We have a distributor who supplies schools and coding clubs, and they want a four-wheel smart robot car kit, about 3,000 a year. Pupils of twelve and up build it with hand tools, program it over USB, and take it apart for the next class. It should follow a line of 19 mm black tape, avoid obstacles, take commands from a phone over Wi-Fi, and have coloured lights they can program. The lessons are written for an UNO-format controller (68.6 x 53.3 mm), so keep to that.

It lives on dry indoor floors and has to fit a storage cubby: no more than 180 mm long, 180 wide and 120 high, and under 700 g with its batteries. It should carry 200 g of the pupils' own stuff, with places to bolt things on with M3 screws. I want at least 0.4 m/s on the flat, turning on the spot with the load aboard, and 8 mm clear under the belly for mat edges. It should see a wall 2 m ahead and be able to look at least 80 degrees to either side without turning the car. Supply is 7.4 V rechargeable, about 8 W on average, and it must last a 1.5 hour session. There has to be a real off switch that kills the drives, and nobody should reach the batteries without a tool.

On our side we have printing, milling, sheet cutting and bending, a small moulding cell and an electronics line. Outside we can call on turners, stampers, casters, toolmakers, and the usual dealers in motors, sensors, cables and fasteners.

# The design

**What the car has to survive**

At the brief's limits the laden car weighs 0.9 kg, or 8.8 N. The hard case is the turn on the spot, because the tyres scrub sideways. The hard case for a wheel is the payload at a rear corner, where one wheel takes about 70% of it: 0.7/4 + 0.2 x 0.7 = 0.315 kg, or 3.1 N. Plates carry little. Their joints matter more, because pupils undo them every term.

**1. Steer by the wheels' speeds**

A steered front axle cannot turn on the spot. Four driven wheels on fixed axles can, with no linkage.

Track is 137 mm and wheelbase 91 mm. With a friction coefficient of 1, each wheel needs 8.8 N x 45.5/68.5 / 4 x 33 mm = 0.048 N m. Uneven loading could raise that to about 0.055 N m, an estimate still to be tested.

**2. Let the walls be the motor brackets**

I buy TT gearmotors (48:1) with 66 x 26 mm wheels. Their mounting holes run parallel to the axle, so two flat decks on pillars would need four extra brackets. Two upright side walls take the gearmotors directly.

The gearmotors go outside the walls. Inside, two 18.6 mm gearboxes beside a 53.3 mm controller need over 90 mm between the walls instead of 59. The 9 mm shaft end would also lose 4.5 mm to the wall, half its hold on the wheel.

The front motors lie lengthwise and the rear ones stand upright. Each reaches 53 mm from its axle, so two lying nose to nose need a wheelbase of about 107 mm. That fits the length limit, but raises the turning torque by 18%. Upright, the rear motors end 86 mm above the floor, behind the head's sweep.

**3. Drive torque against what the gearmotor gives**

- The motor gives 5.3 mN m per ampere above 0.15 A. Through 48:1 at 65%, that is 0.025 N m lasting at 0.3 A.
- Each bridge limits its motor to 0.67 A, which works out at 0.086 N m; I count on 0.08. That covers the 0.055 N m turn, for seconds at a time.
- A held motor then takes about 2 W (0.67² x 4.6 ohm).
- The wheel hangs on a flatted acetal shaft. Vertical and sideways loads of 3.1 N give 3.1 x (15.2 + 33) = 150 N mm. On a section modulus of about 10 mm³ that is 15 MPa. It reverses with each turn of the wheel, and the flats' shoulder raises it; acetal's fatigue limit is about 25 MPa. So the shaft needs a laden life test, and a metal one must replace it if it fails.
- Duty is kept to 70%, so a full 8.4 V battery gives the 6 V motor 5.9 V.

**4. A frame that can be built again**

Ten plates in nine shapes are cut from one 4.5 mm black acrylic sheet. A moulded tub would need a tool, and a change to it whenever a sensor moves. At 3,000 cars a year the laser keeps up with no tooling.

Plates meet by tabs in slots, with M3 screws into steel nuts in T-slots, so rebuilding the frame wears no plastic thread. But 0.5 N m on a screw pulls about 830 N onto 9.5 mm² of acrylic: 88 MPa, close to the 110 or so that crushes it and far above what it bears for long. The kit needs a torque-limited screwdriver, set by test and not in the model yet. A 3 mm sheet would be no thicker than the screw; 4.5 mm leaves 0.75 mm on each side of it. Extruded sheet runs from 4.3 to 4.7 mm, so slots are 4.9 mm wide. Cross tabs are 4.1 mm long, so they never touch the gearbox behind the thinnest wall.

**5. Weight low, plugs in reach**

Two 18650 cells lie in a bought box under the base plate. On the deck they would take the payload's place and raise the centre of mass. The lid has two M2 screws and sits 13 mm above the floor.

The controller stands above the base plate, and the driver board plugs onto it. The deck is open over the driver board's sockets, so all its leads but the battery's plug in from above. Rows of 3.2 mm holes at 22 mm pitch, with slots between, take accessories.

**6. A head that carries its own servo**

A servo hung in the deck at the pan axis would run at least 2 mm into the driver board. Turned upside down in the head, it uses the room behind the sonar. Its horn is screwed to the deck.

Threads in an acrylic face, nylon pillars or an acetal servo shaft would wear with each rebuild. So the sonar's screws go through the face into steel nuts, the pillars are aluminium, and the servo has metal gears and a metal output shaft.

The head weighs about 59 g. At a 25 mm radius, reaching 500 degrees a second in 0.05 s takes about 0.006 N m. The servo gives 0.05 lasting and 0.15 stalled. Its plain bush is the head's only bearing.

**7. Seeing the tape**

Three reflective sensors sit 13 mm apart. On 19 mm tape the outer two are centred 3.5 mm beyond its edges, so a small drift shows. They stand 11 mm above the floor, and the walls reach 0.5 mm lower and guard them.

**8. Supply and stop**

Peak draw is 4 x 0.67 + 1.0 = 3.7 A, under the 6 A of the toggle switch. The 4 A resettable fuse holds less when warm, so its rating at the board's heat must be checked, and a bigger one fitted if need be. The switch breaks the battery lead. USB feeds the controller alone.

**Leads**

- Front motor leads pass a window in each wall, rear ones a notch in its top edge. All four are wired alike, so a gearmotor fits any corner.
- Sonar and servo leads are tied to the head's rear pillar and to the right wall. The open loop between the ties takes up the sweep.

**Making**

- Plates: laser-cut. The deck's two horn holes and the head face's four sonar holes are drilled.
- Controller, driver board, line board and two light boards: FR4, etched, placed and soldered.
- Bought: gearmotors, wheels, servo, sonar, Wi-Fi module, line sensors, cells and box, switch, connectors, ties and fasteners.

**Assembly**

1. Bolt two gearmotors to each wall, leads inward.
2. Fit the floor light, cell box, controller, driver board and Wi-Fi module to the base plate.
3. Fit the line board to the nose plate, and the switch and tail light to the rear plate.
4. Build the head, then join it to the deck by its horn and centre screw.
5. Screw base, nose and rear plates to the right wall. Stand the front plate in its slot and close with the left wall.
6. Plug in the chassis leads, screw down the deck, then plug in and tie the head leads.
7. Press on the wheels, insert the cells and screw on the lid.

For service, four screws, one cable tie and the head's two plugs free the deck. A pulled wheel uncovers its gearmotor's two screws.

**Check against the brief**

| Target | Verdict |
|---|---|
| 180 x 180 x 120 mm | Met: 163 wide and 109 high; 157 long over the tyres, about 159 with the tail light's lead |
| Under 700 g | About 635 g estimated; to be weighed |
| 200 g payload | Deck met: about 2 MPa at worst, at its front bar and rear necks, against 5 for lasting load on acrylic; wheel shafts, at 15 MPa, to be life-tested |
| 0.4 m/s | 0.60 free at 7.4 V, 0.48 at 6 V, taking the motor's 9,600 rpm at 6 V; to be tested |
| Turn on the spot, laden | 0.055 needed, 0.08 N m available briefly; to be tested |
| 8 mm clearance | Met: 10.5 mm under the walls |
| Wall at 2 m | Sensor rated to 4 m, but its beam meets the floor at about 0.7 m; to be tested |
| 80 degrees each way | 90 degrees, or 81 on one side if the servo's 20-tooth spline lands half a tooth off centre; that spares 1 degree, so the servo's travel has to be measured, and a wider-turning one bought if it falls short |
| 19 mm tape | To be tested |
| 7.4 V, 8 W, 1.5 h | Met: 2.6 Ah x 7.4 V / 8 W = 2.4 h, or 1.9 h with cells aged to 80% |
| UNO format, USB, Wi-Fi, lights, M3 places | Met in the layout; the USB socket, LEDs and other small board parts are not modelled |
| Off switch; cells behind a tool | Met: switch in the battery lead, two screws in the lid |
| Rebuilt by pupils | Met for the frame's and the head's metal threads; not for the T-slots until screw torque is limited; weak points below |

**Weak spots**

- Long spells of turning exceed the motors' lasting torque. A motor held at 2 W for minutes may get hot enough to burn fingers, so the driver board has a small controller of its own, which pupils don't program. It reads the four motors' currents and puts the bridges to sleep before any motor, held or in a long turn, gets that hot; after how many seconds has to be tested.
- The line sensors work near the far end of their range, so the threshold needs setting for each floor.
- The sonar sits 91 mm up. With a 15 degree beam, it misses anything under about 65 mm high at 200 mm. At 400 mm the limit is 91 - 400 x tan 7.5° = 38 mm, so the kit's own obstacle program, not in the model yet, has to turn away at that distance, as the lessons' programs must; whether such low things return an echo has to be tested. Those already closer, as after a turn, are still missed. That stays open: it takes a second, lower sensor, or the buyer's word on how low obstacles may be.
- A hard knock on the head goes straight into the servo; a knock test has to show whether it needs a guard or a second bearing.
- The head passes 8.5 mm above the deck's front accessory row, so only low add-ons fit there.
- The webs between accessory holes and slots are 1.15 mm, and acrylic chips if screws are forced there. Slots of 14.5 mm, still to be drawn, would leave 2.15 mm.
- The wheels' crush ribs wear with each rebuild, and cable ties must be replaced. Four spare wheels and 20 ties, two for each rebuild, come with the kit; these spares are not modelled.

No car goes to a school before the motor cut-off's time is tested and set.

design.py (build123d, millimetres) builds the pieces and their assembly, and ends with product, the parts list, where each made piece names the folder of its shop programs. Its other words: bodies: what moves as one, the first standing still; joins: how the copies of a body hold; joints: a tree, each at 0 in the pose drawn; couples: gears, screws, belts and cables; rolls: how it runs on the floor; cables: drawn only; order: each copy with the way it comes from, and how far; show: about six seconds of the product at work; along: threaded on before the wire is fixed; yearly: how many are made in a year; spec: the ratings, loads, sizes and flows of such a product; drives: what moves each axis; tools: tool points with their payload. Part 1 of 2:

FILE: design.py
"""Four-wheel skid-steer robot car kit with a panning ultrasonic head. The nose points to -y."""
import functools
import math

from build123d import *

# ---------------------------------------------------------------- axes
WHEELBASE, TRACK, AXLE_Z = 91, 137, 33
PAN_Y, PAN_RANGE = 16, 90
SIDES = (-1, 1)

# ---------------------------------------------------------------- plates and their joints
PLATE, PLAY = 4.5, 0.4  # extruded acrylic to ISO 7823-2, 4.3 to 4.7 thick; play of a tab in its slot
CROSS_TAB, LEAD_IN = 4.1, 0.7  # a cross plate's tab ends short of the gearbox behind the thinnest wall, and every tab has cut corners
M3_HOLE, M2_HOLE = 3.2, 2.2  # ISO 273 fine
M3_FREE, M2_FREE = 3.4, 2.4  # ISO 273 medium, for the screws that hold plates, boards, holder, servo and horn
SUNK_HEAD = 6.8  # countersink for an ISO 10642 M3 head
NUT_SLOT, NUT_DEPTH, SCREW_DEPTH = (5.75, 2.7), 3, 8.5  # T-slot for an ISO 4032 M3 nut
WALL_OUT = 34
WALL_IN, WALL_MID = WALL_OUT - PLATE, WALL_OUT - PLATE / 2

DECK_TOP = 64
DECK_Z = DECK_TOP - PLATE
DECK_HALF = [(34, -18.5), (50, -2.5), (50, 20), (53, 23), (62.5, 23), (65.5, 26), (65.5, 63), (62.5, 66), (51.5, 66),
             (48.5, 69), (48.5, 78), (29, 78), (29, 97), (26.5, 99.5)]
WINDOW_HALF = [(32, -9), (37.5, -3.5), (37.5, 0), (32, 5.5)]
ROW_PITCH, ROW_HOLE, ROW_SLOT = 22, M3_HOLE, 16.5
ROW_FRONT_Y, ROW_REAR_Y, ROW_SIDE, ROW_WING = -13.5, 96.5, (42.5, 34), (61, 45)
DECK_TAB_Y, DECK_TAB, DECK_SCREWS = 43, 45, 55  # middle and length of the wall's tab; spacing of its two screws
DECK_SCREW_YS = (DECK_TAB_Y - DECK_SCREWS / 2, DECK_TAB_Y + DECK_SCREWS / 2)
DECK_NOTCH_YS = (DECK_TAB_Y - (DECK_TAB + PLAY) / 2, DECK_TAB_Y + (DECK_TAB + PLAY) / 2)
OPENING_HALF = [(WALL_IN, 27), (WALL_IN, DECK_NOTCH_YS[1]), (16, 83)]  # the cut corner starts at the tab's end and leaves 3 mm beside the screw

NOSE_Y, NOSE_LOW, NOSE_HIGH, BELLY_Z, SILL_Z = -18, 25.5, 40, 10.5, 24.5
BELLY_END_Y, KEEL_Z, KEEL_END_Y, TAIL_Y, TAIL_CUT = 15, 18.5, 56, 114, 11  # wall behind the wheels
STUB_HOLE = 8  # for the gearmotor's inner shaft end
MOTOR_WINDOW = ((28, 50), (23.5, 47))  # y and z; for the front motor's lug and leads
LEAD_NOTCH = (8, 8)  # for the rear motor's leads
FRONT_PLATE_Y, END_TAB = -13, 8.5
END_TAB_ZS = ((NOSE_LOW + NOSE_HIGH - END_TAB) / 2, (NOSE_LOW + NOSE_HIGH + END_TAB) / 2)
REAR_PLATE_Y, REAR_PLATE_TOP, REAR_SCREW_Z, USB_NOTCH_XS, USB_NOTCH_Z = 105, 53, 44, (-4, 17.5), 39
NOSE_PLATE_Z, NOSE_PLATE_YS, NOSE_TAB_YS = 15, (-6.5, 20), (-2, 8)
NOSE_SCREW_Y = 13.5
BASE_Z, BASE_YS, BASE_TABS, BASE_SCREW_Y = 34, (6, 86.5), ((8, 15.5), (68, 82)), 61
NUT_RELIEF, LIGHT_SLOT = (3, 6), ((-13, -4), (16.5, 23.5))  # in the base plate, for a motor's nut and for the floor light's lead and plug
BASE_TOP = BASE_Z + PLATE
CROSS_SCREWS = {"base": (BASE_SCREW_Y, BASE_Z + PLATE / 2), "nose": (NOSE_SCREW_Y, NOSE_PLATE_Z + PLATE / 2), "tail": (REAR_PLATE_Y + PLATE / 2, REAR_SCREW_Z)}

# ---------------------------------------------------------------- head; y counts from the pan axis
HEAD_HALF = [(18.5, -32.5), (23, -28), (23, 1), (9, 28.5)]
HEAD_FLOOR_TOP, PILLAR = 77, 25
HEAD_FLOOR_Z, HEAD_TOP_Z = HEAD_FLOOR_TOP - PLATE, HEAD_FLOOR_TOP + PILLAR
PILLARS = [(-17.5, -15), (17.5, -15), (0, 24.5)]
FACE_Y, FACE_WIDTH, FACE_HEIGHT, FACE_TAB = -27.5, 46, PILLAR - 0.3, 23
SONAR_Z = 14.1  # above the head floor
SONAR_BOARD, CAN_D, CAN_LENGTH, CAN_SPACING, SONAR_HOLES = (45, 20), 16, 12, 26, (41, 16.6)  # HC-SR04
CRYSTAL_Z, SONAR_PINS_Z = 7.5, -7
SERVO_CASE, SERVO_NOSE, SERVO_EARS, SERVO_HOLES, EAR = (22.7, 12.2), 5.9, 32.1, 28, 2.5  # micro servo of the 9 g size
SERVO_LOW, SERVO_TOP, SERVO_DOME, SPLINE_TOP, SPLINE_D = -18.4, 4.3, 8.3, 11.5, 4.8  # from the face of its ears
SERVO_MID = SERVO_CASE[0] / 2 - SERVO_NOSE
HORN_ARM, HORN_SCREW_X = 1.5, 13
HEAD_TIE_Z, DECK_TIE_Y, TIE_SLOT = 86.5, 51, (4, 3.2)  # the head's leads are tied to the rear pillar and to the top of the right wall
BUNDLE = (4.6, 2.3)  # the servo's three wires with the sonar's four on top

# ---------------------------------------------------------------- TT gearmotor, bought whole: z is the output axis, the motor lies along +x
BOX_NOSE, BOX_END, BOX_WIDTH, BOX_HALF, BOX_WALL, BOX_CORNER = -11.2, 25.8, 22.4, 9.3, 1.3, 5
DRAFT, PIN_DRAFT = 1, 0.6  # degrees
NOSE_PAD = (0.8, 5.2, 2.6)
PARTITION_X, CRADLE_END, CRADLE_HALF = 23.9, 37, 8.6
MOUNT_X, MOUNT_SPACING, MOUNT_HOLE = 20, 17.5, 3.1  # TT mounting holes
MOUNT_SEAT, MOUNT_SEAT_D = BOX_HALF - 0.8, 6  # for the heads of the mounting screws
BOX_SCREW, BOX_SCREW_X, BOX_SCREW_SPACING, BOX_SCREW_SEAT = (1.7, 12), 22.4, 9.6, 7.8
PEGS, PEG_D, PEG_LENGTH = [(-8.2, -8.2), (-8.2, 8.2), (7.5, -9.3), (7.5, 9.3)], 1.5, 2
LUG_X, LUG, HOOK = 31, (2.5, 4.6), 0.8
STRAP, STRAP_WIDTH, STRAP_START, STRAP_STRETCH = 0.7, 11, 28.5, 0.5
MOTOR_X, MOTOR_D, MOTOR_FLATS, CAN_END, CAP_END, CAP_BOSS = 25.4, 20.2, 15.1, 20, 25, (10, 2)  # size 130 motor
TERMINAL_X, TERMINAL_Y, LEAD_Z, TIE_X, TIE, TIE_LOCK = 47.5, 7.4, -7.9, 41.3, (2.5, 0.8), (3.6, 4, 4.4)
SHAFT_D, SHAFT_FLATS, SHAFT_END, FLAT_LENGTH = 5.4, 3.7, 18.3, 8.3  # TT output shaft
SHAFT_PLAY, RUNNING = 0.06, 0.15  # of the output shaft in its two bearings, and of the loose gears
JOURNAL_D, SHAFT_BORE, SHAFT_LEAD = 5.68, 2, 1.5
PIN_D, PIN_LENGTH, PIN_Z, PIN_ROOM = 2, 16, -7.5, 0.2  # ground to length within 0.1; it stands 3.2 deep in the base and 1.4 in the cover
MODULE, PRESSURE_ANGLE, BACKLASH, GEAR_CENTRES = 0.5, 20, 0.05, 11.5
# teeth, profile shift, lower and upper face, addendum and dedendum in modules
PINION, CROWN_TEETH = (8, 0.3, 0, 4.6, 0.95, 1.25), 24
CROWN_PINION, IDLER_WHEEL = (9, 0.45, -2.8, 1.3, 0.9, 1.35), (36, 0.08, -1, 0.6, 1, 1.25)
IDLER_PINION, SECOND_WHEEL = (16, 0.6, 0.6, 4.3, 0.9, 1.3), (28, 0.55, 2.9, 4.3, 0.9, 1.3)
SECOND_PINION, OUTPUT_WHEEL = (14, 0.2, 4.3, 7, 1, 1.25), (32, -0.2, 4.5, 7, 1, 1.25)
CROWN_LOW, CROWN_TIP, CROWN_RADII, END_PLAY, PINION_X = -4.2, -1.7, (5.7, 6.8), 0.1, 15.85
KNURL_D, KNURL_LENGTH = 2.1, 4  # straight knurl on the motor's 2 mm shaft
GEARBOX_X = WALL_OUT + BOX_HALF

# ---------------------------------------------------------------- TT wheel, bought whole: z is its axis and points outward
TYRE_D, TYRE_WIDTH, TREAD_PITCHES = 66, 26, 24
RIM_D, RIM_HALF, FLANGE, BEAD_D, BARREL_BORE, BEAD_GRIP = 52, 12.6, 1.5, 48, 45, 0.08
BEAD_WIDTH, BEAD_RING = 2.6, 0.8  # a raised ring under each bead stretches it by 3%, so that it carries the torque
SPOKES, SPOKE_TOP, SPOKE_LOW, SPOKE_TIP, SPOKE_ROOT_R, RIM_WALL = 5, 11.6, 7.8, (23, 2.7), 10.2, 1.6
DISH_D, DISH_FLOOR_D, DISH_Z, DIMPLE_R = 17, 9.2, 8.8, 14.7
HUB_D, HUB_END = 8.6, -15
SOCKET_PLAY, FLAT_PLAY, RIB_D, RIB_GRIP = 0.04, 0.1, 1, 0.1  # the round of the socket centres the shaft, and two crush ribs on each flat grip it with about 40 N
SOCKET_END = GEARBOX_X + SHAFT_END - TRACK / 2

# ---------------------------------------------------------------- boards and supply
BOARD, BOARD_CORNER, STANDOFF, PITCH = 1.6, 1.5, 3, 2.54
UNO, UNO_Y = (53.3, 68.6), 54  # Arduino UNO outline, holes and strips; USB at the tail
UNO_STEP, UNO_TONGUE = 2.54, (-24.13, 13.72)  # its nose end is stepped back at both corners, clear of the front motors' screws
UNO_SHOULDER = UNO_STEP - UNO[1] / 2
UNO_OUTLINE = [(-UNO[0] / 2, UNO[1] / 2), (-UNO[0] / 2, UNO_SHOULDER), (UNO_TONGUE[0], UNO_SHOULDER), (UNO_TONGUE[0] + UNO_STEP, -UNO[1] / 2),
               (UNO_TONGUE[1] - UNO_STEP, -UNO[1] / 2), (UNO_TONGUE[1], UNO_SHOULDER), (UNO[0] / 2, UNO_SHOULDER), (UNO[0] / 2, UNO[1] / 2)]
UNO_HOLES = [(-24.13, 20.33), (24.13, 19.06), (-19.05, -31.74), (8.89, -31.74)]
UNO_STRIPS = {"low digital": (24.13, -20.31, 8), "high digital": (24.13, 1.53, 8), "power": (-24.13, -2.53, 8), "analogue": (-24.13, -22.85, 6)}
USB_X, STRIP_HIGH, PIN_BASE, SHORT_PIN, LONG_PIN = 11.4, 5, 2.5, 4, 6  # low sockets and short pins join the two boards
UNO_Z = BASE_TOP + STANDOFF
DRIVER_Z, DRIVER_END = UNO_Z + BOARD + STRIP_HIGH + PIN_BASE, 25.5
DRIVER_TOP = DRIVER_Z + BOARD
# JST families: pitch, length beyond the end pins, front and back of the pin row, height, mated height, hole
JST = {"XH": (2.5, 2.45, 2.35, 3.4, 7, 9.8, 1.0), "PH": (2, 1.95, 1.7, 2.8, 6, 8, 0.75)}
# family, ways, x, y on the driver board
PORTS = {"right front": ("XH", 2, -17, 8), "right rear": ("XH", 2, -8.4, 8), "left rear": ("XH", 2, 0.2, 8), "left front": ("XH", 2, 8.8, 8),
         "floor light": ("PH", 3, -17.8, -13), "line": ("PH", 5, -6.8, -13), "sonar": ("PH", 4, 5.2, -13), "tail light": ("PH", 3, 12, 20.5)}
SERVO_PORT, SERVO_PLUG = (19, 14), 14  # place of the header, and length of a JR plug
WIFI_PORT, WIFI = (17.5, -19), (14.3, 24.8, 1)  # ESP-01
BATTERY_PORT, BATTERY_PITCH, BATTERY_PEG = (-18.5, 16.5), 3, 4.32  # Micro-Fit 3.0
SWITCH_AT, SWITCH_BODY, SWITCH_BUSH, SWITCH_NUT = (-14, 46), (13, 8, 10), (6, 8.8), (8, 1.6)  # MTS-101 toggle in the rear plate, x and z
SWITCH_PITCH, SWITCH_LUG = 4.7, (0.8, 2, 4.5)
LINE_BOARD, LINE_Y, LINE_SCREW_X, LINE_PORT = (54, 18), 1, 22, ("PH", 5, 8, -4)
SENSOR_PITCH, SENSOR_Y, SENSOR, SENSOR_PINS, SENSOR_DROP = 13, 4.5, (10.2, 5.8, 7), (5.5, 2.54), 4.5  # TCRT5000L on its long leads
LINE_Z = NOSE_PLATE_Z + PLATE + STANDOFF
LIGHT_BOARD, LIGHT_SCREW_X, LIGHT_PORT, LIGHT_Y, TAIL_LIGHT_Z = (57, 12), 24.5, ("PH", 3, -14, 0.5), 13.5, 30
HOLDER, HOLDER_Y, HOLDER_WALL, HOLDER_SCREWS, HOLDER_SEAT = (42, 76, 15), 64, 1.2, 32, 3.5  # closed box for two protected 18650 cells up to 70 long
LID_HEIGHT, LID_WALL, LID_SCREW, LID_BOSS, LID_SEAT, LID_THREAD = 6, 1, (23, 33.5), 6, 3, 7  # the lid is the car's belly, 13 above the floor; its bosses stand outside the cells' bays
LID_PEG, LID_PEG_HEIGHT = 2, 1.5  # a peg in each corner centres the lid on the box
CELL_D, CELL_BAY, CELL_LENGTH, CELL_X, CONTACT, CELL_SPRING = 18.6, 18.8, 68, 10, 8, 4.5  # the spring is squeezed to this length from 9
CONTACT_SHEET, CONTACT_RAIL, CONTACT_BITE = 0.4, (1.4, 0.9), 0.1  # each contact plate is pushed between two rails, and its barbed edges bite them
CELL_Z, HOLDER_INSIDE = HOLDER_WALL + CELL_BAY / 2, HOLDER[1] - 2 * HOLDER_WALL
CELL_START = CELL_SPRING - HOLDER_INSIDE / 2

LOW = (Align.CENTER, Align.CENTER, Align.MIN)
HIGH = (Align.CENTER, Align.CENTER, Align.MAX)


# ================================================================ shared outlines
def mirrored(half):
    """The whole outline of a symmetric plate from its +x half."""
    return [*half, *[(-x, y) for x, y in reversed(half)]]


def span(xs, ys, grow=0, mode=Mode.ADD):
    """A rectangle between two x and two y."""
    with Locations((sum(xs) / 2, sum(ys) / 2)):
        Rectangle(abs(xs[1] - xs[0]) + grow, abs(ys[1] - ys[0]) + grow, mode=mode)


def t_slot():
    """The slot of a screw that enters an edge at the origin toward -y, crossed by the slot of its nut."""
    with BuildSketch() as slot:
        span((-M3_FREE / 2, M3_FREE / 2), (1, -SCREW_DEPTH))
        span((-NUT_SLOT[0] / 2, NUT_SLOT[0] / 2), (-NUT_DEPTH, -NUT_DEPTH - NUT_SLOT[1]))
    return slot.sketch


def tab(width, length):
    """A tab that leaves an edge at the origin toward +y, with its lead-in."""
    with BuildSketch() as outline:
        span((-width / 2, width / 2), (0, length))
        chamfer(outline.vertices().group_by(Axis.Y)[-1], LEAD_IN)
    return outline.sketch


def wall_joint(tabs, screw=None):
    """Both ends of a cross plate: the tabs, each between two y, and the T-slot of the screw."""
    for side in SIDES:
        for ys in tabs:
            with Locations(Location((side * WALL_IN, sum(ys) / 2), -side * 90)):
                add(tab(ys[1] - ys[0], CROSS_TAB))
        if screw is not None:
            with Locations(Location((side * WALL_IN, screw), -side * 90)):
                add(t_slot(), mode=Mode.SUBTRACT)


def accessory_row(slots):
    """Holes with a slot between each two, along x."""
    with BuildSketch() as row:
        with GridLocations(ROW_PITCH, 0, slots + 1, 1):
            Circle(ROW_HOLE / 2)
        with GridLocations(ROW_PITCH, 0, slots, 1):
            SlotOverall(ROW_SLOT, ROW_HOLE)
    return row.sketch


def flatted(d, flats, plane=Plane.XY):
    """A circle with two flats square to y."""
    with BuildSketch(plane) as section:
        Circle(d / 2)
        Rectangle(d + 1, flats, mode=Mode.INTERSECT)
    return section.sketch


def polar(r, angle):
    return r * math.cos(angle), r * math.sin(angle)


def tip_radius(gear):
    return MODULE * (gear[0] / 2 + gear[1] + gear[4])


def gear_section(gear, gap_first=False):
    """Involute teeth on the gear's lower face; a tooth points along +x, or a gap."""
    teeth, shift, low, _, _, dedendum = gear
    alpha, pitch_r = math.radians(PRESSURE_ANGLE), MODULE * teeth / 2
    base_r, tip_r, root_r = pitch_r * math.cos(alpha), tip_radius(gear), pitch_r - MODULE * (dedendum - shift)

    def half(r):
        roll = math.acos(min(1, base_r / r))
        return (math.pi / 2 + 2 * shift * math.tan(alpha) - BACKLASH / MODULE) / teeth + math.tan(alpha) - alpha - math.tan(roll) + roll

    flank, step = (root_r, (root_r + 2 * tip_r) / 3 if root_r < base_r else (root_r + tip_r) / 2, tip_r), 2 * math.pi / teeth
    with BuildSketch(Plane.XY.offset(low)) as section:
        with BuildLine():
            for k in range(teeth):
                middle = step * (k + gap_first / 2)
                rising, falling = ([polar(r, middle + side * half(r)) for r in flank] for side in SIDES)
                ThreePointArc(*rising)
                Line(rising[2], falling[2])
                ThreePointArc(*falling[::-1])
                Line(falling[0], polar(root_r, middle + step - half(root_r)))
        make_face()
    return section.sketch


# ================================================================ laser-cut plates
def make_deck():
    with BuildPart() as deck:
        with BuildSketch():
            Polygon(*mirrored(DECK_HALF), align=None)
            Polygon(*mirrored(OPENING_HALF), align=None, mode=Mode.SUBTRACT)
            Polygon(*mirrored(WINDOW_HALF), align=None, mode=Mode.SUBTRACT)
            for side in SIDES:
                span((side * WALL_IN, side * (WALL_OUT + PLAY)), DECK_NOTCH_YS, mode=Mode.SUBTRACT)
                with Locations(*[(side * WALL_MID, y) for y in DECK_SCREW_YS]):
                    Circle(M3_FREE / 2, mode=Mode.SUBTRACT)
                for (x, y), slots in ((ROW_SIDE, 2), (ROW_WING, 1)):
                    with Locations(Location((side * x, y), 90)):
                        add(accessory_row(slots), mode=Mode.SUBTRACT)
            with Locations((0, ROW_FRONT_Y), (0, ROW_REAR_Y)):
                add(accessory_row(2), mode=Mode.SUBTRACT)
            with Locations((0, PAN_Y)):
                Circle(2.5, mode=Mode.SUBTRACT)  # for the head of the horn's centre screw
                with GridLocations(2 * HORN_SCREW_X, 0, 2, 1):
                    Circle(M2_FREE / 2, mode=Mode.SUBTRACT)
        extrude(amount=PLATE)
    return deck.part


def make_side_wall():
    """Its x is the car's y, and its y the height above the floor."""
    with BuildPart() as wall:
        with BuildSketch():
            Polygon((NOSE_Y, NOSE_HIGH), (NOSE_Y, NOSE_LOW), (NOSE_Y + NOSE_LOW - BELLY_Z, BELLY_Z), (BELLY_END_Y, BELLY_Z),
                    (BELLY_END_Y + KEEL_Z - BELLY_Z, KEEL_Z), (KEEL_END_Y, KEEL_Z), (KEEL_END_Y + SILL_Z - KEEL_Z, SILL_Z),
                    (TAIL_Y - 3, SILL_Z), (TAIL_Y, SILL_Z + 3), (TAIL_Y, DECK_Z - TAIL_CUT), (TAIL_Y - TAIL_CUT, DECK_Z),
                    (NOSE_Y + DECK_Z - NOSE_HIGH, DECK_Z), align=None)
            with Locations((DECK_TAB_Y, DECK_Z)):
                add(tab(DECK_TAB, PLATE))
            with Locations((DECK_TIE_Y, DECK_Z - TIE_SLOT[1] / 2)):
                Rectangle(*TIE_SLOT, mode=Mode.SUBTRACT)
            with Locations(*[(y, DECK_Z) for y in DECK_SCREW_YS]):
                add(t_slot(), mode=Mode.SUBTRACT)
            for y in (FRONT_PLATE_Y, REAR_PLATE_Y):
                span((y, y + PLATE), END_TAB_ZS, PLAY, Mode.SUBTRACT)
            span(NOSE_TAB_YS, (NOSE_PLATE_Z, NOSE_PLATE_Z + PLATE), PLAY, Mode.SUBTRACT)
            for ys in BASE_TABS:
                span(ys, (BASE_Z, BASE_TOP), PLAY, Mode.SUBTRACT)
            span(*MOTOR_WINDOW, mode=Mode.SUBTRACT)
            with Locations((WHEELBASE, DECK_Z)):
                Rectangle(LEAD_NOTCH[0], 2 * LEAD_NOTCH[1], mode=Mode.SUBTRACT)
            with Locations((0, AXLE_Z), (WHEELBASE, AXLE_Z)):
                Circle(STUB_HOLE / 2, mode=Mode.SUBTRACT)
            with Locations(*CROSS_SCREWS.values()):
                Circle(M3_FREE / 2, mode=Mode.SUBTRACT)
            with Locations(*[(MOUNT_X, AXLE_Z + side * MOUNT_SPACING / 2) for side in SIDES],
                           *[(WHEELBASE + side * MOUNT_SPACING / 2, AXLE_Z + MOUNT_X) for side in SIDES]):
                Circle(M3_HOLE / 2, mode=Mode.SUBTRACT)
        extrude(amount=PLATE)
    return wall.part


def make_front_plate():
    """Its y is the height above the floor."""
    with BuildPart() as plate:
        with BuildSketch():
            span((-WALL_IN, WALL_IN), (NOSE_LOW, NOSE_HIGH))
            wall_joint([END_TAB_ZS])
        extrude(amount=PLATE)
    return plate.part


def make_rear_plate():
    """Its y is the height above the floor."""
    with BuildPart() as plate:
        with BuildSketch():
            span((-WALL_IN, WALL_IN), (NOSE_LOW, REAR_PLATE_TOP))
            wall_joint([END_TAB_ZS], REAR_SCREW_Z)
            span(USB_NOTCH_XS, (USB_NOTCH_Z, REAR_PLATE_TOP), mode=Mode.SUBTRACT)
            with Locations(SWITCH_AT):
                Circle((SWITCH_BUSH[0] + PLAY) / 2, mode=Mode.SUBTRACT)
            with Locations(*[(side * LIGHT_SCREW_X, TAIL_LIGHT_Z) for side in SIDES]):
                Circle(M3_FREE / 2, mode=Mode.SUBTRACT)
        extrude(amount=PLATE)
    return plate.part


def make_nose_plate():
    with BuildPart() as plate:
        with BuildSketch():
            span((-WALL_IN, WALL_IN), NOSE_PLATE_YS)
            wall_joint([NOSE_TAB_YS], NOSE_SCREW_Y)
            reach = SENSOR_PITCH + SENSOR[0] / 2 + 0.5  # the line sensors and the floor light look down through this notch
            span((-reach, reach), (LINE_Y + SENSOR_Y - SENSOR[1] / 2 - 0.5, NOSE_PLATE_YS[1]), mode=Mode.SUBTRACT)
            with Locations(*[(side * LINE_SCREW_X, LINE_Y) for side in SIDES]):
                Circle(M3_FREE / 2, mode=Mode.SUBTRACT)
        extrude(amount=PLATE)
    return plate.part


def make_base_plate():
    with BuildPart() as plate:
        with BuildSketch():
            span((-WALL_IN, WALL_IN), BASE_YS)
            wall_joint(BASE_TABS, BASE_SCREW_Y)
            with Locations(*[(side * WALL_IN, MOUNT_X) for side in SIDES]):
                Rectangle(2 * NUT_RELIEF[0], NUT_RELIEF[1], mode=Mode.SUBTRACT)
            span(*LIGHT_SLOT, mode=Mode.SUBTRACT)
            with Locations(*[(side * LIGHT_SCREW_X, LIGHT_Y) for side in SIDES], *[(0, HOLDER_Y + side * HOLDER_SCREWS / 2) for side in SIDES],
                           *[(x, UNO_Y + y) for x, y in UNO_HOLES]):
                Circle(M3_FREE / 2, mode=Mode.SUBTRACT)
        extrude(amount=PLATE)
    return plate.part


def head_plate():
    with BuildSketch() as outline:
        Polygon(*mirrored(HEAD_HALF), align=None)
        span((-FACE_TAB / 2, FACE_TAB / 2), (FACE_Y, FACE_Y + PLATE), PLAY, Mode.SUBTRACT)
        with Locations(*PILLARS):
            Circle(M3_FREE / 2, mode=Mode.SUBTRACT)
    return outline.sketch


def make_head_top():
    with BuildPart() as plate:
        extrude(head_plate(), amount=PLATE)
    return plate.part


def make_head_floor():
    with BuildPart() as plate:
        with BuildSketch():
            add(head_plate())
            with Locations(Location((0, SERVO_MID), 90)):  # the servo's seat
                Rectangle(SERVO_CASE[0] + PLAY, SERVO_CASE[1] + PLAY, mode=Mode.SUBTRACT)
                SlotCenterToCenter(SERVO_HOLES, M2_FREE, mode=Mode.SUBTRACT)  # its screws lie in open notches, with no web to split
        extrude(amount=PLATE)
    return plate.part


def make_head_face():
    """Its y counts up from the head floor; the sonar lies against z = 0."""
    with BuildPart() as plate:
        with BuildSketch():
            span((-FACE_WIDTH / 2, FACE_WIDTH / 2), (0, FACE_HEIGHT))
            with Locations((0, FACE_HEIGHT)):
                add(tab(FACE_TAB, PILLAR + PLATE - FACE_HEIGHT))
            add(tab(FACE_TAB, PLATE), rotation=180)
            with Locations((0, SONAR_Z)):
                with GridLocations(CAN_SPACING, 0, 2, 1):
                    Circle(CAN_D / 2 + 0.25, mode=Mode.SUBTRACT)
                with Locations((0, CRYSTAL_Z)):
                    SlotOverall(11.2, 4.4, mode=Mode.SUBTRACT)
                with Locations((0, SONAR_PINS_Z - 1.5)):
                    Rectangle(11, 5.5, mode=Mode.SUBTRACT)
                with GridLocations(*SONAR_HOLES, 2, 2):
                    Circle(1.8 / 2, mode=Mode.SUBTRACT)  # ISO 273 medium, for M1.6
        extrude(amount=PLATE)
    return plate.part


# ================================================================ gearmotor
def tapered(xs, height, width, corner=0, low=0):
    """A drafted block between two x, with the corners at the first x rounded."""
    with BuildPart() as block:
        with BuildSketch(Plane.XY.offset(low)) as plan:
            span(xs, (-width / 2, width / 2))
            if corner:
                fillet(plan.vertices().group_by(Axis.X)[0], corner)
        extrude(amount=height, taper=DRAFT)
    return block.part


def boss(d, low):
    """A drafted post that hangs from the floor of a gearbox half down to z = low."""
    height = BOX_HALF - BOX_WALL / 2 - low
    with Locations((0, 0, low)):
        Cone(d / 2, d / 2 + height * math.tan(math.radians(DRAFT)), height, align=LOW)


def cored_hole(d, low, high):
    """A hole of d at its upper end, which widens by the draft of its core pin toward the open side."""
    with Locations((0, 0, low)):
        Cone(d / 2 + (high - low) * math.tan(math.radians(PIN_DRAFT)), d / 2, high - low, align=LOW, mode=Mode.SUBTRACT)


def motor_room():
    """The motor's seat in the cradle, from the partition to the open end."""
    with BuildPart() as room:
        extrude(flatted(MOTOR_D + 0.1, MOTOR_FLATS + 0.1, Plane.YZ.offset(PARTITION_X)), amount=CRADLE_END)
        add(tapered((MOTOR_X - 0.15, 2 * CRADLE_END), BOX_WIDTH, 2 * BOX_WIDTH, low=-0.01), mode=Mode.INTERSECT)
    return room.part


@functools.cache
def gearbox_shell():
    """What base and cover share. The open side lies at z = 0 and the floor above it."""
    with BuildPart() as cradle:
        extrude(flatted(BOX_WIDTH - 0.1, 2 * CRADLE_HALF, Plane.YZ.offset(PARTITION_X)), amount=CRADLE_END)
        add(tapered((0, CRADLE_END), BOX_HALF, 2 * BOX_WIDTH), mode=Mode.INTERSECT)
    with BuildPart() as room:
        add(tapered((BOX_NOSE + BOX_WALL, PARTITION_X), BOX_HALF - BOX_WALL, BOX_WIDTH - 2 * BOX_WALL, BOX_CORNER - BOX_WALL))
        fillet(room.faces().sort_by(Axis.Z)[-1].edges().filter_by(lambda e: e.center().X < PARTITION_X - 1), 0.4)
    with BuildPart() as shell:
        add(tapered((BOX_NOSE, BOX_END), BOX_HALF, BOX_WIDTH, BOX_CORNER))
        fillet(shell.faces().sort_by(Axis.Z)[-1].edges().filter_by(lambda e: e.center().X < BOX_END - 1), 0.5)
        add(cradle.part)
        add(tapered((BOX_NOSE - NOSE_PAD[0], BOX_NOSE + 0.5), NOSE_PAD[2] / 2, NOSE_PAD[1]))
        add(room.part, mode=Mode.SUBTRACT)
        with Locations((MOUNT_X, 0)), GridLocations(0, MOUNT_SPACING - 1, 1, 2):
            boss(4.9, 0)
        with Locations((BOX_SCREW_X, 0)), GridLocations(0, BOX_SCREW_SPACING, 1, 2):
            boss(4.4, 0)
        with Locations(*PEGS):
            boss(3.6, 0)
        add(motor_room(), mode=Mode.SUBTRACT)
        with Locations((PARTITION_X + 0.75, 0, 0)):
            Cylinder(3.1, 2, rotation=(0, 90, 0), mode=Mode.SUBTRACT)  # seat of the motor's bearing boss
        with Locations((LUG_X + LUG[0] / 2, 0, CRADLE_HALF)):
            Box(*LUG, STRAP + 0.1, align=LOW)
        with Locations((LUG_X + (LUG[0] - HOOK) / 2, 0, CRADLE_HALF + STRAP + 0.1)):
            Box(LUG[0] + HOOK, LUG[1], HOOK, align=LOW)
        with Locations((LUG_X - 0.6, 0, CRADLE_HALF)):
            Box(1.2, LUG[1], 2, align=HIGH, mode=Mode.SUBTRACT)  # window under the hook
        with Locations((MOUNT_X, 0)), GridLocations(0, MOUNT_SPACING, 1, 2):
            cored_hole(MOUNT_HOLE, 0, BOX_HALF)
    return shell.part


def make_gearbox_base():
    """The half next to the wall; it is fitted turned over about x."""
    with BuildPart() as base:
        add(gearbox_shell())
        boss(7.8, END_PLAY - IDLER_WHEEL[2])
        cored_hole(SHAFT_D + SHAFT_PLAY, 0, BOX_HALF)
        with Locations((GEAR_CENTRES, 0)):
            boss(4.2, END_PLAY - CROWN_LOW)
            Cylinder((PIN_D + 0.1) / 2, -PIN_Z, align=LOW, mode=Mode.SUBTRACT)
        with Locations(*PEGS):
            Cylinder(PEG_D / 2, PEG_LENGTH, align=HIGH)
        chamfer(base.edges().group_by(Axis.Z)[0], 0.3)
        with Locations((BOX_SCREW_X, 0)), GridLocations(0, BOX_SCREW_SPACING, 1, 2):
            cored_hole(BOX_SCREW[0], 0, BOX_HALF)  # threads that the tapping screws have formed
    return base.part


def make_gearbox_cover():
    with BuildPart() as cover:
        add(gearbox_shell())
        with BuildPart() as pads:  # a floor under each screw seat
            with Locations((MOUNT_X, 0)), GridLocations(0, MOUNT_SPACING, 1, 2):
                boss(MOUNT_SEAT_D + 1.2, MOUNT_SEAT - 1)
                cored_hole(MOUNT_HOLE, 0, BOX_HALF)
            add(tapered((0, BOX_END), BOX_HALF, BOX_WIDTH - BOX_WALL), mode=Mode.INTERSECT)
        with Locations((MOUNT_X, 0, MOUNT_SEAT)), GridLocations(0, MOUNT_SPACING, 1, 2):
            Cone(MOUNT_SEAT_D / 2, MOUNT_SEAT_D / 2 + 0.05, 1, align=LOW, mode=Mode.SUBTRACT)
        boss(7.8, OUTPUT_WHEEL[3] + END_PLAY)
        cored_hole(SHAFT_D + SHAFT_PLAY, 0, BOX_HALF)
        with Locations((GEAR_CENTRES, 0)):
            boss(4.2, SECOND_PINION[3] + END_PLAY)
            Cylinder((PIN_D + 0.1) / 2, PIN_Z + PIN_LENGTH + PIN_ROOM, align=LOW, mode=Mode.SUBTRACT)
        with Locations(*PEGS):
            cored_hole(PEG_D + 0.1, 0, BOX_HALF - BOX_WALL)
        with Locations((BOX_SCREW_X, 0)), GridLocations(0, BOX_SCREW_SPACING, 1, 2):
            cored_hole(1.9, 0, BOX_SCREW_SEAT)
            with Locations((0, 0, BOX_SCREW_SEAT)):
                Cylinder(1.8, BOX_HALF - BOX_SCREW_SEAT, align=LOW, mode=Mode.SUBTRACT)
    return cover.part


def make_motor_pinion():
    with BuildPart() as pinion:
        extrude(gear_section(PINION), amount=PINION[3])
        Hole((KNURL_D - 0.14) / 2)  # pressed on the motor's knurled shaft
    return pinion.part


def make_crown_gear():
    root = CROWN_PINION[2]
    with BuildPart() as tooth:
        for r, at_root, at_tip in zip(CROWN_RADII, (0.41, 0.8), (0.2, 0.15)):
            with BuildSketch(Plane.YZ.offset(r)):
                Polygon((-at_root, root), (at_root, root), (at_tip, CROWN_TIP), (-at_tip, CROWN_TIP), align=None)
        loft(ruled=True)
    with BuildPart() as crown:
        with Locations((0, 0, CROWN_LOW)):
            Cylinder(CROWN_RADII[1] + 0.1, root - CROWN_LOW, align=LOW)
        with PolarLocations(0, CROWN_TEETH, 180 / CROWN_TEETH):
            add(tooth.part)
        extrude(gear_section(CROWN_PINION), amount=CROWN_PINION[3] - root)
        Hole((PIN_D + RUNNING) / 2)
    return crown.part


def make_idler_gear():
    with BuildPart() as gear:
        for teeth in (IDLER_WHEEL, IDLER_PINION):
            extrude(gear_section(teeth), amount=teeth[3] - teeth[2])
        low, high = IDLER_WHEEL[2], IDLER_PINION[3]
        with Locations((0, 0, low)):  # the bore has the draft of its journal
            Cone((JOURNAL_D + RUNNING) / 2 - 0.06, (JOURNAL_D + RUNNING) / 2, high - low, align=LOW, mode=Mode.SUBTRACT)
    return gear.part


def make_second_gear():
    with BuildPart() as gear:
        for teeth in (SECOND_WHEEL, SECOND_PINION):
            extrude(gear_section(teeth, gap_first=True), amount=teeth[3] - teeth[2])
        with Locations((0, 0, SECOND_WHEEL[2])):
            Cylinder(2.1, SECOND_WHEEL[2] - CROWN_PINION[3] - END_PLAY, align=HIGH)
        Hole((PIN_D + RUNNING) / 2)
    return gear.part


def make_output_shaft():
    with BuildPart() as shaft:
        with BuildSketch(Plane.XZ):  # the journals widen toward the gear by their draft
            end = SHAFT_END - FLAT_LENGTH
            Polygon((0, -end), (SHAFT_D / 2, -end), (JOURNAL_D / 2, OUTPUT_WHEEL[2]), (SHAFT_D / 2 + 0.02, OUTPUT_WHEEL[3]), (SHAFT_D / 2, end), (0, end), align=None)
        revolve(axis=Axis.Z)
        for side in SIDES:
            extrude(flatted(SHAFT_D, SHAFT_FLATS, Plane.XY.offset(side * end)), amount=side * FLAT_LENGTH)
        for face in (0, -1):
            tip = shaft.faces().sort_by(Axis.Z)[face]
            chamfer(tip.edges(), 0.25, SHAFT_LEAD, reference=tip)
        extrude(gear_section(OUTPUT_WHEEL), amount=OUTPUT_WHEEL[3] - OUTPUT_WHEEL[2])
        with Locations((0, 0, OUTPUT_WHEEL[2])):
            Cylinder(3.35, OUTPUT_WHEEL[2] - IDLER_PINION[3] - END_PLAY, align=HIGH)  # thrust collar against the idler
        for side in SIDES:  # hollow from both ends
            with Locations(Location((0, 0, side * SHAFT_END), (90 + side * 90, 0, 0))):
                Cone(SHAFT_BORE / 2, SHAFT_BORE / 2 - SHAFT_END * math.tan(math.radians(PIN_DRAFT)), SHAFT_END, align=LOW, mode=Mode.SUBTRACT)
    return shaft.part


def make_motor_strap():
    end = MOTOR_X + CAP_END
    with BuildPart() as strap:
        with BuildSketch(Plane.XZ) as bow:
            span((STRAP_START, end + STRAP), (-CRADLE_HALF - STRAP, CRADLE_HALF + STRAP))
            fillet(bow.vertices().group_by(Axis.X)[-1], 3 + STRAP)
            with BuildSketch(mode=Mode.SUBTRACT) as room:
                span((0, end), (-CRADLE_HALF, CRADLE_HALF))
                fillet(room.vertices().group_by(Axis.X)[-1], 3)
        extrude(amount=STRAP_WIDTH / 2, both=True)
        extrude(flatted(CAP_BOSS[0] + 4, 2 * (CRADLE_HALF - 3) - 0.2, Plane.YZ.offset(end)), amount=STRAP)
        extrude(flatted(CAP_BOSS[0] + 0.2, 8.7, Plane.YZ.offset(end)), amount=STRAP, mode=Mode.SUBTRACT)
        with Locations((LUG_X + STRAP_STRETCH + 2.5, 0, 0)):  # the windows are pulled over the lugs
            Box(5, LUG[1] + 0.4, 3 * CRADLE_HALF, mode=Mode.SUBTRACT)
    return strap.part


def make_motor_can():
    """With its magnets and front bearing; the shaft points to +z from the face at z = 0."""
    with BuildPart() as can:
        extrude(flatted(MOTOR_D, MOTOR_FLATS), amount=-CAN_END)
        fillet(can.edges().group_by(Axis.Z)[-1], 0.8)
        Cylinder(3, 1.6, align=LOW)
        extrude(flatted(MOTOR_D - 1.2, MOTOR_FLATS - 1.2, Plane.XY.offset(-0.6)), amount=-CAN_END, mode=Mode.SUBTRACT)
        with BuildSketch(Plane.XY.offset(-3)):
            add(flatted(MOTOR_D - 1, 11.5))
            Circle(6.8, mode=Mode.SUBTRACT)
        extrude(amount=-13)
        Hole(1.03)
    return can.part


def make_motor_cap():
    with BuildPart() as cap:
        extrude(flatted(MOTOR_D, MOTOR_FLATS, Plane.XY.offset(-CAN_END)), amount=CAN_END - CAP_END)
        fillet(cap.edges().group_by(Axis.Z)[0], 2)
        extrude(flatted(CAP_BOSS[0], 8.5, Plane.XY.offset(-CAP_END)), amount=-CAP_BOSS[1])
        fillet(cap.edges().group_by(Axis.Z)[0], 0.5)
        with Locations((0, 0, -CAN_END)):
            Cylinder(5, 3.8, align=HIGH, mode=Mode.SUBTRACT)
            with GridLocations(MOTOR_D, 0, 2, 1):
                Box(1.6, 3, CAP_END, align=HIGH, mode=Mode.SUBTRACT)  # the can's tabs fold into these grooves
        with Locations((0, LEAD_Z + 0.9, MOTOR_X - TERMINAL_X)), GridLocations(2 * TERMINAL_Y, 0, 2, 1):
            Box(1.8, 3.4, 0.4, align=HIGH)  # solder tabs
        Hole(1.03)
    return cap.part


def make_motor_rotor():
    with BuildPart() as rotor:
        with Locations((0, 0, 9.5)):
            Cylinder(1, 9.5 + CAP_END + CAP_BOSS[1] + 0.8, align=HIGH)
        with BuildSketch(Plane.XY.offset(9.3)):
            Polygon(*[polar(KNURL_D / 2 - 0.1 * (k % 2), k * math.pi / 12) for k in range(24)], align=None)
        extrude(amount=-KNURL_LENGTH)
        with BuildSketch(Plane.XY.offset(-4.5)):
            Circle(6.4)
            with PolarLocations(6.4, 3):
                Rectangle(7, 1.6, mode=Mode.SUBTRACT)
        extrude(amount=-10)
        with Locations((0, 0, -9.5)), PolarLocations(3.4, 3, 60):
            Box(3.2, 4.6, 14)  # windings
        with Locations((0, 0, -18)):
            Cylinder(2, 5.6, align=HIGH)  # commutator
        with Locations((0, 0, -0.8)):
            Cylinder(1.8, 1.5, align=HIGH)  # thrust collar
    return rotor.part


def make_cable_tie():
    """Round the can and its two leads."""
    with BuildPart() as tie:
        with BuildSketch():
            add(flatted(MOTOR_D + 2 * TIE[1], MOTOR_FLATS + 2 * TIE[1]))
            with Locations((0, LEAD_Z)), GridLocations(2 * TERMINAL_Y, 0, 2, 1):
                Circle(0.85 + TIE[1])
                Circle(0.85, mode=Mode.SUBTRACT)
            add(flatted(MOTOR_D, MOTOR_FLATS), mode=Mode.SUBTRACT)
        extrude(amount=TIE[0] / 2, both=True)
        with Locations((-MOTOR_D / 2 - 0.6, LEAD_Z + 1.7)):
            Box(*TIE_LOCK)
    return tie.part


# ================================================================ wheel
def star(tip, root_r, corner):
    """The plan of the spokes at their underside."""
    with BuildSketch(Plane.XY.offset(SPOKE_LOW)) as plan:
        Polygon(*[Vector(point).rotate(Axis.Z, k * 360 / SPOKES) for k in range(SPOKES)
                  for point in ((tip[0], -tip[1]), tip, polar(root_r, math.pi / SPOKES))], align=None)
        fillet(plan.vertices().filter_by(lambda v: math.hypot(v.X, v.Y) < root_r + 1), corner)
    return plan.sketch


def make_rim():
    flange_r, bead_r, bore_r, inner = RIM_D / 2, BEAD_D / 2, BARREL_BORE / 2, RIM_HALF - FLANGE
    with BuildPart() as spokes:
        extrude(star(SPOKE_TIP, SPOKE_ROOT_R, 4.5), amount=SPOKE_TOP - SPOKE_LOW, taper=2)
        with Locations((0, 0, SPOKE_LOW)):
            Cone(21 + SPOKE_TOP - SPOKE_LOW, 20, SPOKE_TOP - SPOKE_LOW + 1, align=LOW, mode=Mode.INTERSECT)  # the tips fall to the barrel
        extrude(star((19, 1.8), SPOKE_ROOT_R - 2.3, 6), amount=SPOKE_TOP - RIM_WALL - SPOKE_LOW, taper=2, mode=Mode.SUBTRACT)  # hollow behind
    with BuildPart() as gusset:
        with BuildSketch(Plane.XY.offset(SPOKE_TOP - 1)):
            span((0, 16), (-0.7, 0.7))
        extrude(amount=-12, taper=DRAFT)
        with BuildSketch(Plane.XZ):
            Polygon((0, 0), (HUB_D / 2 - 0.5, 0), (15, SPOKE_TOP - 1), (0, SPOKE_TOP - 1), align=None)
        extrude(amount=1, both=True, mode=Mode.INTERSECT)
    with BuildPart() as rim:
        with BuildSketch(Plane.XZ) as barrel:
            Polygon((bore_r + 1.2, -RIM_HALF), (flange_r, -RIM_HALF), (flange_r, -inner - 0.1), (bead_r, -inner), (bead_r, inner),
                    (flange_r, inner + 0.1), (flange_r, RIM_HALF), (23.7, RIM_HALF), (23.4, SPOKE_TOP + 0.3), (22.4, SPOKE_TOP + 0.3),
                    (22.2, SPOKE_LOW + 1.6), (20.4, SPOKE_LOW + 1), (20.3, SPOKE_LOW), (bore_r - 0.1, SPOKE_LOW - 0.3),
                    (bore_r + 0.2, 1 - RIM_HALF), align=None)
            fillet(barrel.vertices().filter_by(lambda v: v.X > flange_r - 0.1 and abs(v.Y) > RIM_HALF - 0.1), 0.6)
            with Locations(*[(bead_r, side * (inner - BEAD_WIDTH / 2)) for side in SIDES]):
                Circle(BEAD_RING)
        revolve(axis=Axis.Z)
        add(spokes.part)
        with BuildSketch(Plane.XZ):
            Polygon((0, HUB_END), (HUB_D / 2 - 0.3, HUB_END), (HUB_D / 2, DISH_Z - 2), (DISH_FLOOR_D / 2, DISH_Z - 2),
                    (DISH_D / 2 + 1, SPOKE_TOP - 1.2), (0, SPOKE_TOP - 1.2), align=None)
        revolve(axis=Axis.Z)
        with PolarLocations(0, SPOKES):
            add(gusset.part)
        with Locations((0, 0, DISH_Z)):
            Cone(DISH_FLOOR_D / 2, DISH_D / 2, SPOKE_TOP - DISH_Z, align=LOW, mode=Mode.SUBTRACT)
        with Locations((0, 0, SPOKE_TOP)), PolarLocations(DIMPLE_R, SPOKES):
            Cone(0.5, 0.7, 0.5, align=HIGH, mode=Mode.SUBTRACT)
        with Locations((0, 0, DISH_Z + 0.4)), PolarLocations(6, SPOKES, 180 / SPOKES):
            Cone(0.55, 0.45, 1.1, align=LOW)  # mock wheel nuts
        socket = flatted(SHAFT_D + SOCKET_PLAY, SHAFT_FLATS + FLAT_PLAY, Plane.XY.offset(HUB_END))  # TT output shaft
        extrude(socket, amount=SOCKET_END - HUB_END, mode=Mode.SUBTRACT)
        chamfer(rim.faces().sort_by(Axis.Z)[0].inner_wires()[0].edges(), 0.4)
        with Locations((0, 0, HUB_END + 1.5)), GridLocations(2, SHAFT_FLATS - RIB_GRIP + RIB_D, 2, 2):
            Cylinder(RIB_D / 2, SOCKET_END - HUB_END - 1.5, align=LOW)
            Cone(0.2, RIB_D / 2, 1, align=HIGH)  # lead-in
        with Locations((0, 0, SOCKET_END)):
            Cone(1.75, 1.55, DISH_Z - 2 - SOCKET_END, align=LOW, mode=Mode.SUBTRACT)
    return rim.part


def tyre_ring(outside, inside):
    """A ring from the +z half of its section: two arcs from the crown outward, then straight back to the crown."""
    with BuildPart() as ring:
        with BuildSketch(Plane.XZ):
            with BuildLine():
                crown, edge, shoulder, side = outside
                ThreePointArc((edge[0], -edge[1]), crown, edge)
                for way in SIDES:
                    ThreePointArc(*[(r, way * z) for r, z in (edge, shoulder, side)])
                Polyline(side, *inside, *[(r, -z) for r, z in reversed(inside)], (side[0], -side[1]))
            make_face()
        revolve(axis=Axis.Z)
    return ring.part


def make_tyre():
    r, half, bead, lip = TYRE_D / 2, TYRE_WIDTH / 2, (BEAD_D - BEAD_GRIP) / 2, RIM_HALF - FLANGE
    carcass = tyre_ring([(r - 0.8, 0), (r - 1.5, 6.5), (r - 2.1, 10), (r - 2.9, half - 0.5)],
                        [(r - 3.3, half), (RIM_D / 2 + 0.1, half), (RIM_D / 2 + 0.1, lip), (bead, lip), (bead, lip - BEAD_WIDTH), (r - 5.5, lip - 2), (r - 4, 7), (r - 3.3, 3)])
    tread = tyre_ring([(r, 0), (r - 0.7, 6.5), (r - 1.3, 9.8), (r - 2.2, half - 0.7)], [(r - 3.3, half - 1), (r - 2.3, 6)])
    with BuildPart() as blocks:
        with BuildSketch(Plane.YZ.offset(r - 4)):
            for way in SIDES:
                with BuildSketch() as row:
                    Polygon(*[(y, way * z) for y, z in ((-4.4, 0.9), (1.2, 0.9), (4, 5.7), (-1.6, 5.7))][::way], align=None)
                    span((-1, 4.6), (way * 7.2, way * 11.8))
                    chamfer(row.vertices().filter_by(lambda v: abs(v.Y) > 11), 0.5)
        extrude(amount=5)
    with BuildPart() as tyre:
        with PolarLocations(0, TREAD_PITCHES):
            add(blocks.part)
        add(tread, mode=Mode.INTERSECT)
        add(carcass)
    return tyre.part


# ================================================================ bare circuit boards
def pin_row(ways, pitch, x=0.0, y=0.0, along_y=False):
    steps = [(k - (ways - 1) / 2) * pitch for k in range(ways)]
    return [(x, y + step) if along_y else (x + step, y) for step in steps]


def port_holes(family, ways, x, y):
    return [(*at, JST[family][6]) for at in pin_row(ways, JST[family][0], x, y)]


def corners_of(xs, ys):
    return [(xs[0], ys[1]), (xs[0], ys[0]), (xs[1], ys[0]), (xs[1], ys[1])]


def bare_board(outline, holes):
    with BuildPart() as board:
        with BuildSketch() as plan:
            Polygon(*outline, align=None)
            fillet(plan.vertices(), BOARD_CORNER)
            for x, y, d in holes:
                with Locations((x, y)):
                    Circle(d / 2, mode=Mode.SUBTRACT)
        extrude(amount=BOARD)
    return board.part


DRIVER_OUTLINE = corners_of((-UNO[0] / 2, UNO[0] / 2), (-UNO[1] / 2, DRIVER_END))
LINE_OUTLINE, LIGHT_OUTLINE = (corners_of(*[(-size / 2, size / 2) for size in sizes]) for sizes in (LINE_BOARD, LIGHT_BOARD))
STRIP_HOLES = [(*at, 1) for x, y, ways in UNO_STRIPS.values() for at in pin_row(ways, PITCH, x, y, True)]
WIFI_PINS = [at for side in SIDES for at in pin_row(4, PITCH, 0, side * PITCH / 2)]
SENSOR_SPOTS = pin_row(3, SENSOR_PITCH, 0, SENSOR_Y)
SENSOR_LEGS = [(a * SENSOR_PINS[0] / 2, b * SENSOR_PINS[1] / 2) for a in SIDES for b in SIDES]


def make_controller():
    return bare_board(UNO_OUTLINE, [*STRIP_HOLES, *[(*at, M3_HOLE) for at in UNO_HOLES]])


def make_driver_board():
    return bare_board(DRIVER_OUTLINE, [
        *STRIP_HOLES, *[hole for port in PORTS.values() for hole in port_holes(*port)],
        *[(*at, 1) for at in pin_row(3, PITCH, *SERVO_PORT, True)], *[(WIFI_PORT[0] + x, WIFI_PORT[1] + y, 1) for x, y in WIFI_PINS],
        *[(*at, 1.02) for at in pin_row(2, BATTERY_PITCH, *BATTERY_PORT)], (BATTERY_PORT[0], BATTERY_PORT[1] + BATTERY_PEG, 3)])


def make_line_board():
    return bare_board(LINE_OUTLINE, [
        *port_holes(*LINE_PORT), *[(side * LINE_SCREW_X, 0, M3_HOLE) for side in SIDES],
        *[(x + dx, y + dy, 1) for x, y in SENSOR_SPOTS for dx, dy in SENSOR_LEGS]])


def make_light_board():
    return bare_board(LIGHT_OUTLINE, [*port_holes(*LIGHT_PORT), *[(side * LIGHT_SCREW_X, 0, M3_HOLE) for side in SIDES]])


# ================================================================ bought electrical parts
def pins(spots, d, low, high, mode=Mode.ADD):
    with Locations(*[(x, y, low) for x, y in spots]):
        Cylinder(d / 2, high - low, align=LOW, mode=mode)


def block(xs, ys, zs, mode=Mode.ADD):
    with Locations((sum(xs) / 2, sum(ys) / 2, sum(zs) / 2)):
        Box(abs(xs[1] - xs[0]), abs(ys[1] - ys[0]), abs(zs[1] - zs[0]), mode=mode)


def plug_body(family, ways, top, mode):
    """A JST plug with its two key ribs, from the floor of its socket up."""
    pitch, beyond, front, back, *_ = JST[family]
    last = (ways - 1) * pitch / 2
    block((-last - beyond + 0.8, last + beyond - 0.8), (0.7 - back, front - 0.7), (2, top), mode)
    for side in SIDES:
        block((side * last - 0.5, side * last + 0.5), (0, front), (3, top), mode)


def make_socket(family, ways):
    pitch, beyond, front, back, high, _, hole = JST[family]
    half = (ways - 1) * pitch / 2 + beyond
    with BuildPart() as socket:
        block((-half, half), (-back, front), (0, high))
        plug_body(family, ways, high, Mode.SUBTRACT)
        pins(pin_row(ways, pitch), hole - 0.25, -3.2, high - 1)
    return socket.part

def make_plug(family, ways):
    pitch, beyond, front, back, high, mated, hole = JST[family]
    half = (ways - 1) * pitch / 2 + beyond
    with BuildPart() as plug:
        plug_body(family, ways, mated, Mode.ADD)
        block((-half, half), (0.7 - back, front - 0.7), (mated - 0.8, mated))
        pins(pin_row(ways, pitch), hole - 0.25, 2, high - 0.8, Mode.SUBTRACT)
    return plug.part


def make_socket_strip(spots):
    xs, ys = zip(*spots)
    with BuildPart() as strip:
        block((min(xs) - PITCH / 2, max(xs) + PITCH / 2), (min(ys) - PITCH / 2, max(ys) + PITCH / 2), (0, STRIP_HIGH))
        pins(spots, 0.7, -3, 0)
        pins(spots, 0.7, 0.5, STRIP_HIGH, Mode.SUBTRACT)
    return strip.part


def make_pin_strip(ways, length):
    with BuildPart() as strip:
        Box(PITCH, ways * PITCH, PIN_BASE, align=LOW)
        pins(pin_row(ways, PITCH, along_y=True), 0.7, -3, PIN_BASE + length)
    return strip.part


def make_servo_plug():
    with BuildPart() as plug:
        Box(PITCH, 3 * PITCH, SERVO_PLUG, align=LOW)
        chamfer(plug.edges().filter_by(Axis.Z).group_by(Axis.X)[0], 0.5)
        pins(pin_row(3, PITCH, along_y=True), 0.7, 0, LONG_PIN + 0.2, Mode.SUBTRACT)
    return plug.part


def make_battery_socket():
    with BuildPart() as socket:
        block((-4.8, 4.8), (-1, 8.9), (0, 4.4))
        with BuildSketch(Plane.YZ):  # catch, with its lead-in
            Polygon((6, 4.4), (8.4, 4.4), (6.4, 5.6), (6, 5.6), align=None)
        extrude(amount=0.7, both=True)
        block((-3.45, 3.45), (2, 8.9), (0.6, 3.8), Mode.SUBTRACT)
        pins(pin_row(2, BATTERY_PITCH), 0.75, -3.2, 0)
        pins([(0, BATTERY_PEG)], 2.8, -2.8, 0)
    return socket.part


def make_battery_plug():
    with BuildPart() as plug:
        block((-3.45, 3.45), (2, 16), (0.6, 3.8))
        block((-3.45, 3.45), (8.9, 16), (0.2, 4.2))
        block((-1.5, 1.5), (11, 12.5), (4.2, 6.5))
        block((-1.5, 1.5), (4.8, 15), (5.7, 6.5))  # latch
        block((-1.5, 1.5), (4.8, 5.95), (5.1, 5.7))
    return plug.part


def make_power_switch():
    """Its shoulder lies on z = 0 and its lever stands out along +z."""
    with BuildPart() as switch:
        Box(*SWITCH_BODY, align=HIGH)
        Cylinder(SWITCH_BUSH[0] / 2, SWITCH_BUSH[1], align=LOW)
        with Locations(Location((0, 0, SWITCH_BUSH[1] - 2), (0, 8, 0))):
            Cone(1.1, 1.3, 11, align=LOW)  # lever
        fillet(switch.faces().sort_by(Axis.Z)[-1].edges(), 1)
        with Locations((0, 0, -SWITCH_BODY[2])), GridLocations(SWITCH_PITCH, 0, 2, 1):
            Box(*SWITCH_LUG, align=HIGH)
    return switch.part


def make_wifi_module():
    """Its pins point down at the origin, and its antenna lies toward +y."""
    top = PIN_BASE + WIFI[2]
    with BuildPart() as module:
        Box(4 * PITCH, 2 * PITCH, PIN_BASE, align=LOW)
        block((-WIFI[0] / 2, WIFI[0] / 2), (-3, WIFI[1] - 3), (PIN_BASE, top))
        pins(WIFI_PINS, 0.7, -SHORT_PIN, top)  # cropped to suit the low socket
        with Locations(*[(x, y, top) for x, y in WIFI_PINS]):
            Cone(0.9, 0.3, 1.1, align=LOW)  # solder joints
        block((-5.5, -0.5), (6.5, 11.5), (top, top + 0.9))  # radio
        block((1.5, 5.5), (5, 10), (top, top + 1.6))  # flash memory
        block((-5, -1.8), (3.4, 5.8), (top, top + 0.7))  # crystal
        for k in range(6):  # meander antenna
            block((2 * k - 5.4, 2 * k - 4.6), (14.5, 20.5), (top, top + 0.1))
            block((2 * k - 5.4, min(2 * k - 2.6, 5.4)), (14.5, 15.3) if k % 2 else (19.7, 20.5), (top, top + 0.1))
    return module.part


def make_line_sensor():
    with BuildPart() as sensor:
        with Locations((0, 0, -SENSOR_DROP)):
            Box(*SENSOR[:2], SENSOR[2] - 1.4, align=HIGH)
            block((-0.4, 0.4), (-SENSOR[1] / 2, SENSOR[1] / 2), (0, -SENSOR[2]))
            pins(pin_row(2, SENSOR_PINS[0]), 3, 0.2 - SENSOR[2], -1)
        pins(SENSOR_LEGS, 0.7, -SENSOR_DROP, 3)
    return sensor.part


def make_sonar_board():
    """The transducers stand on z = 0 and look along +z."""
    with BuildPart() as board:
        Box(*SONAR_BOARD, BOARD, align=HIGH)
        with BuildSketch(), Locations((0, CRYSTAL_Z)):
            SlotOverall(10.5, 3.7)
        extrude(amount=3.5)
        for x, length in ((-13, 8.7), (0, 8.7), (13, 8.7)):
            block((x - 2, x + 2), (1.5 - length / 2, 1.5 + length / 2), (-BOARD, -BOARD - 1.5))
        with GridLocations(*SONAR_HOLES, 2, 2):
            Hole(0.9)
        pins(pin_row(4, PITCH, 0, SONAR_PINS_Z), 1, -BOARD, 0, Mode.SUBTRACT)
    return board.part


def make_transducer():
    with BuildPart() as can:
        Cylinder(CAN_D / 2, CAN_LENGTH, align=LOW)
        fillet(can.edges().group_by(Axis.Z)[-1], 0.5)
        pins([(0, 0)], 13, 4, CAN_LENGTH, Mode.SUBTRACT)
        with Locations((0, 0, 4)):
            Cone(1, 3.5, 3, align=LOW)  # resonator
    return can.part


def make_transducer_mesh():
    with BuildPart() as mesh:
        with BuildSketch():
            Circle(6.5)
            with Locations(*[(x, y) for x in range(-6, 7) for y in range(-6, 7) if math.hypot(x, y) < 5.9]):
                Rectangle(0.6, 0.6, mode=Mode.SUBTRACT)  # the weave
        extrude(amount=0.3)
    return mesh.part


def make_servo_case():
    """The output points to +z; z = 0 is the face of the ears on that side."""
    with BuildPart() as case:
        with Locations((SERVO_MID, 0, SERVO_LOW)):
            Box(*SERVO_CASE, SERVO_TOP - SERVO_LOW, align=LOW)
        fillet(case.edges().filter_by(Axis.Z), 0.8)
        for z in (SERVO_LOW + 4, -EAR - 1.5):  # seams of the three-part case
            with BuildSketch(Plane.XY.offset(z)), Locations((SERVO_MID, 0)):
                Rectangle(SERVO_CASE[0] + 1, SERVO_CASE[1] + 1)
                RectangleRounded(SERVO_CASE[0] - 0.4, SERVO_CASE[1] - 0.4, 0.6, mode=Mode.SUBTRACT)
            extrude(amount=0.3, mode=Mode.SUBTRACT)
        with Locations((SERVO_MID, 0, 0)):
            Box(SERVO_EARS, SERVO_CASE[1], EAR, align=HIGH)
            with GridLocations(SERVO_HOLES, 0, 2, 1):
                Hole(M2_HOLE / 2)
        pins([(0, 0)], 2 * SERVO_NOSE - 0.2, SERVO_TOP, SERVO_DOME)
        pins([(6, 0)], 5.5, SERVO_TOP, SERVO_DOME)
        pins([(0, 0)], SPLINE_D + 0.1, 2, SERVO_DOME, Mode.SUBTRACT)
        pins([(0, 0)], 9.2, 2, SERVO_DOME - 2, Mode.SUBTRACT)
    return case.part


def spline_section(z):
    with BuildSketch(Plane.XY.offset(z)) as section:
        Polygon(*[polar(SPLINE_D / 2 - 0.25 * (k % 2), k * math.pi / 20) for k in range(40)], align=None)  # 20 teeth
    return section.sketch
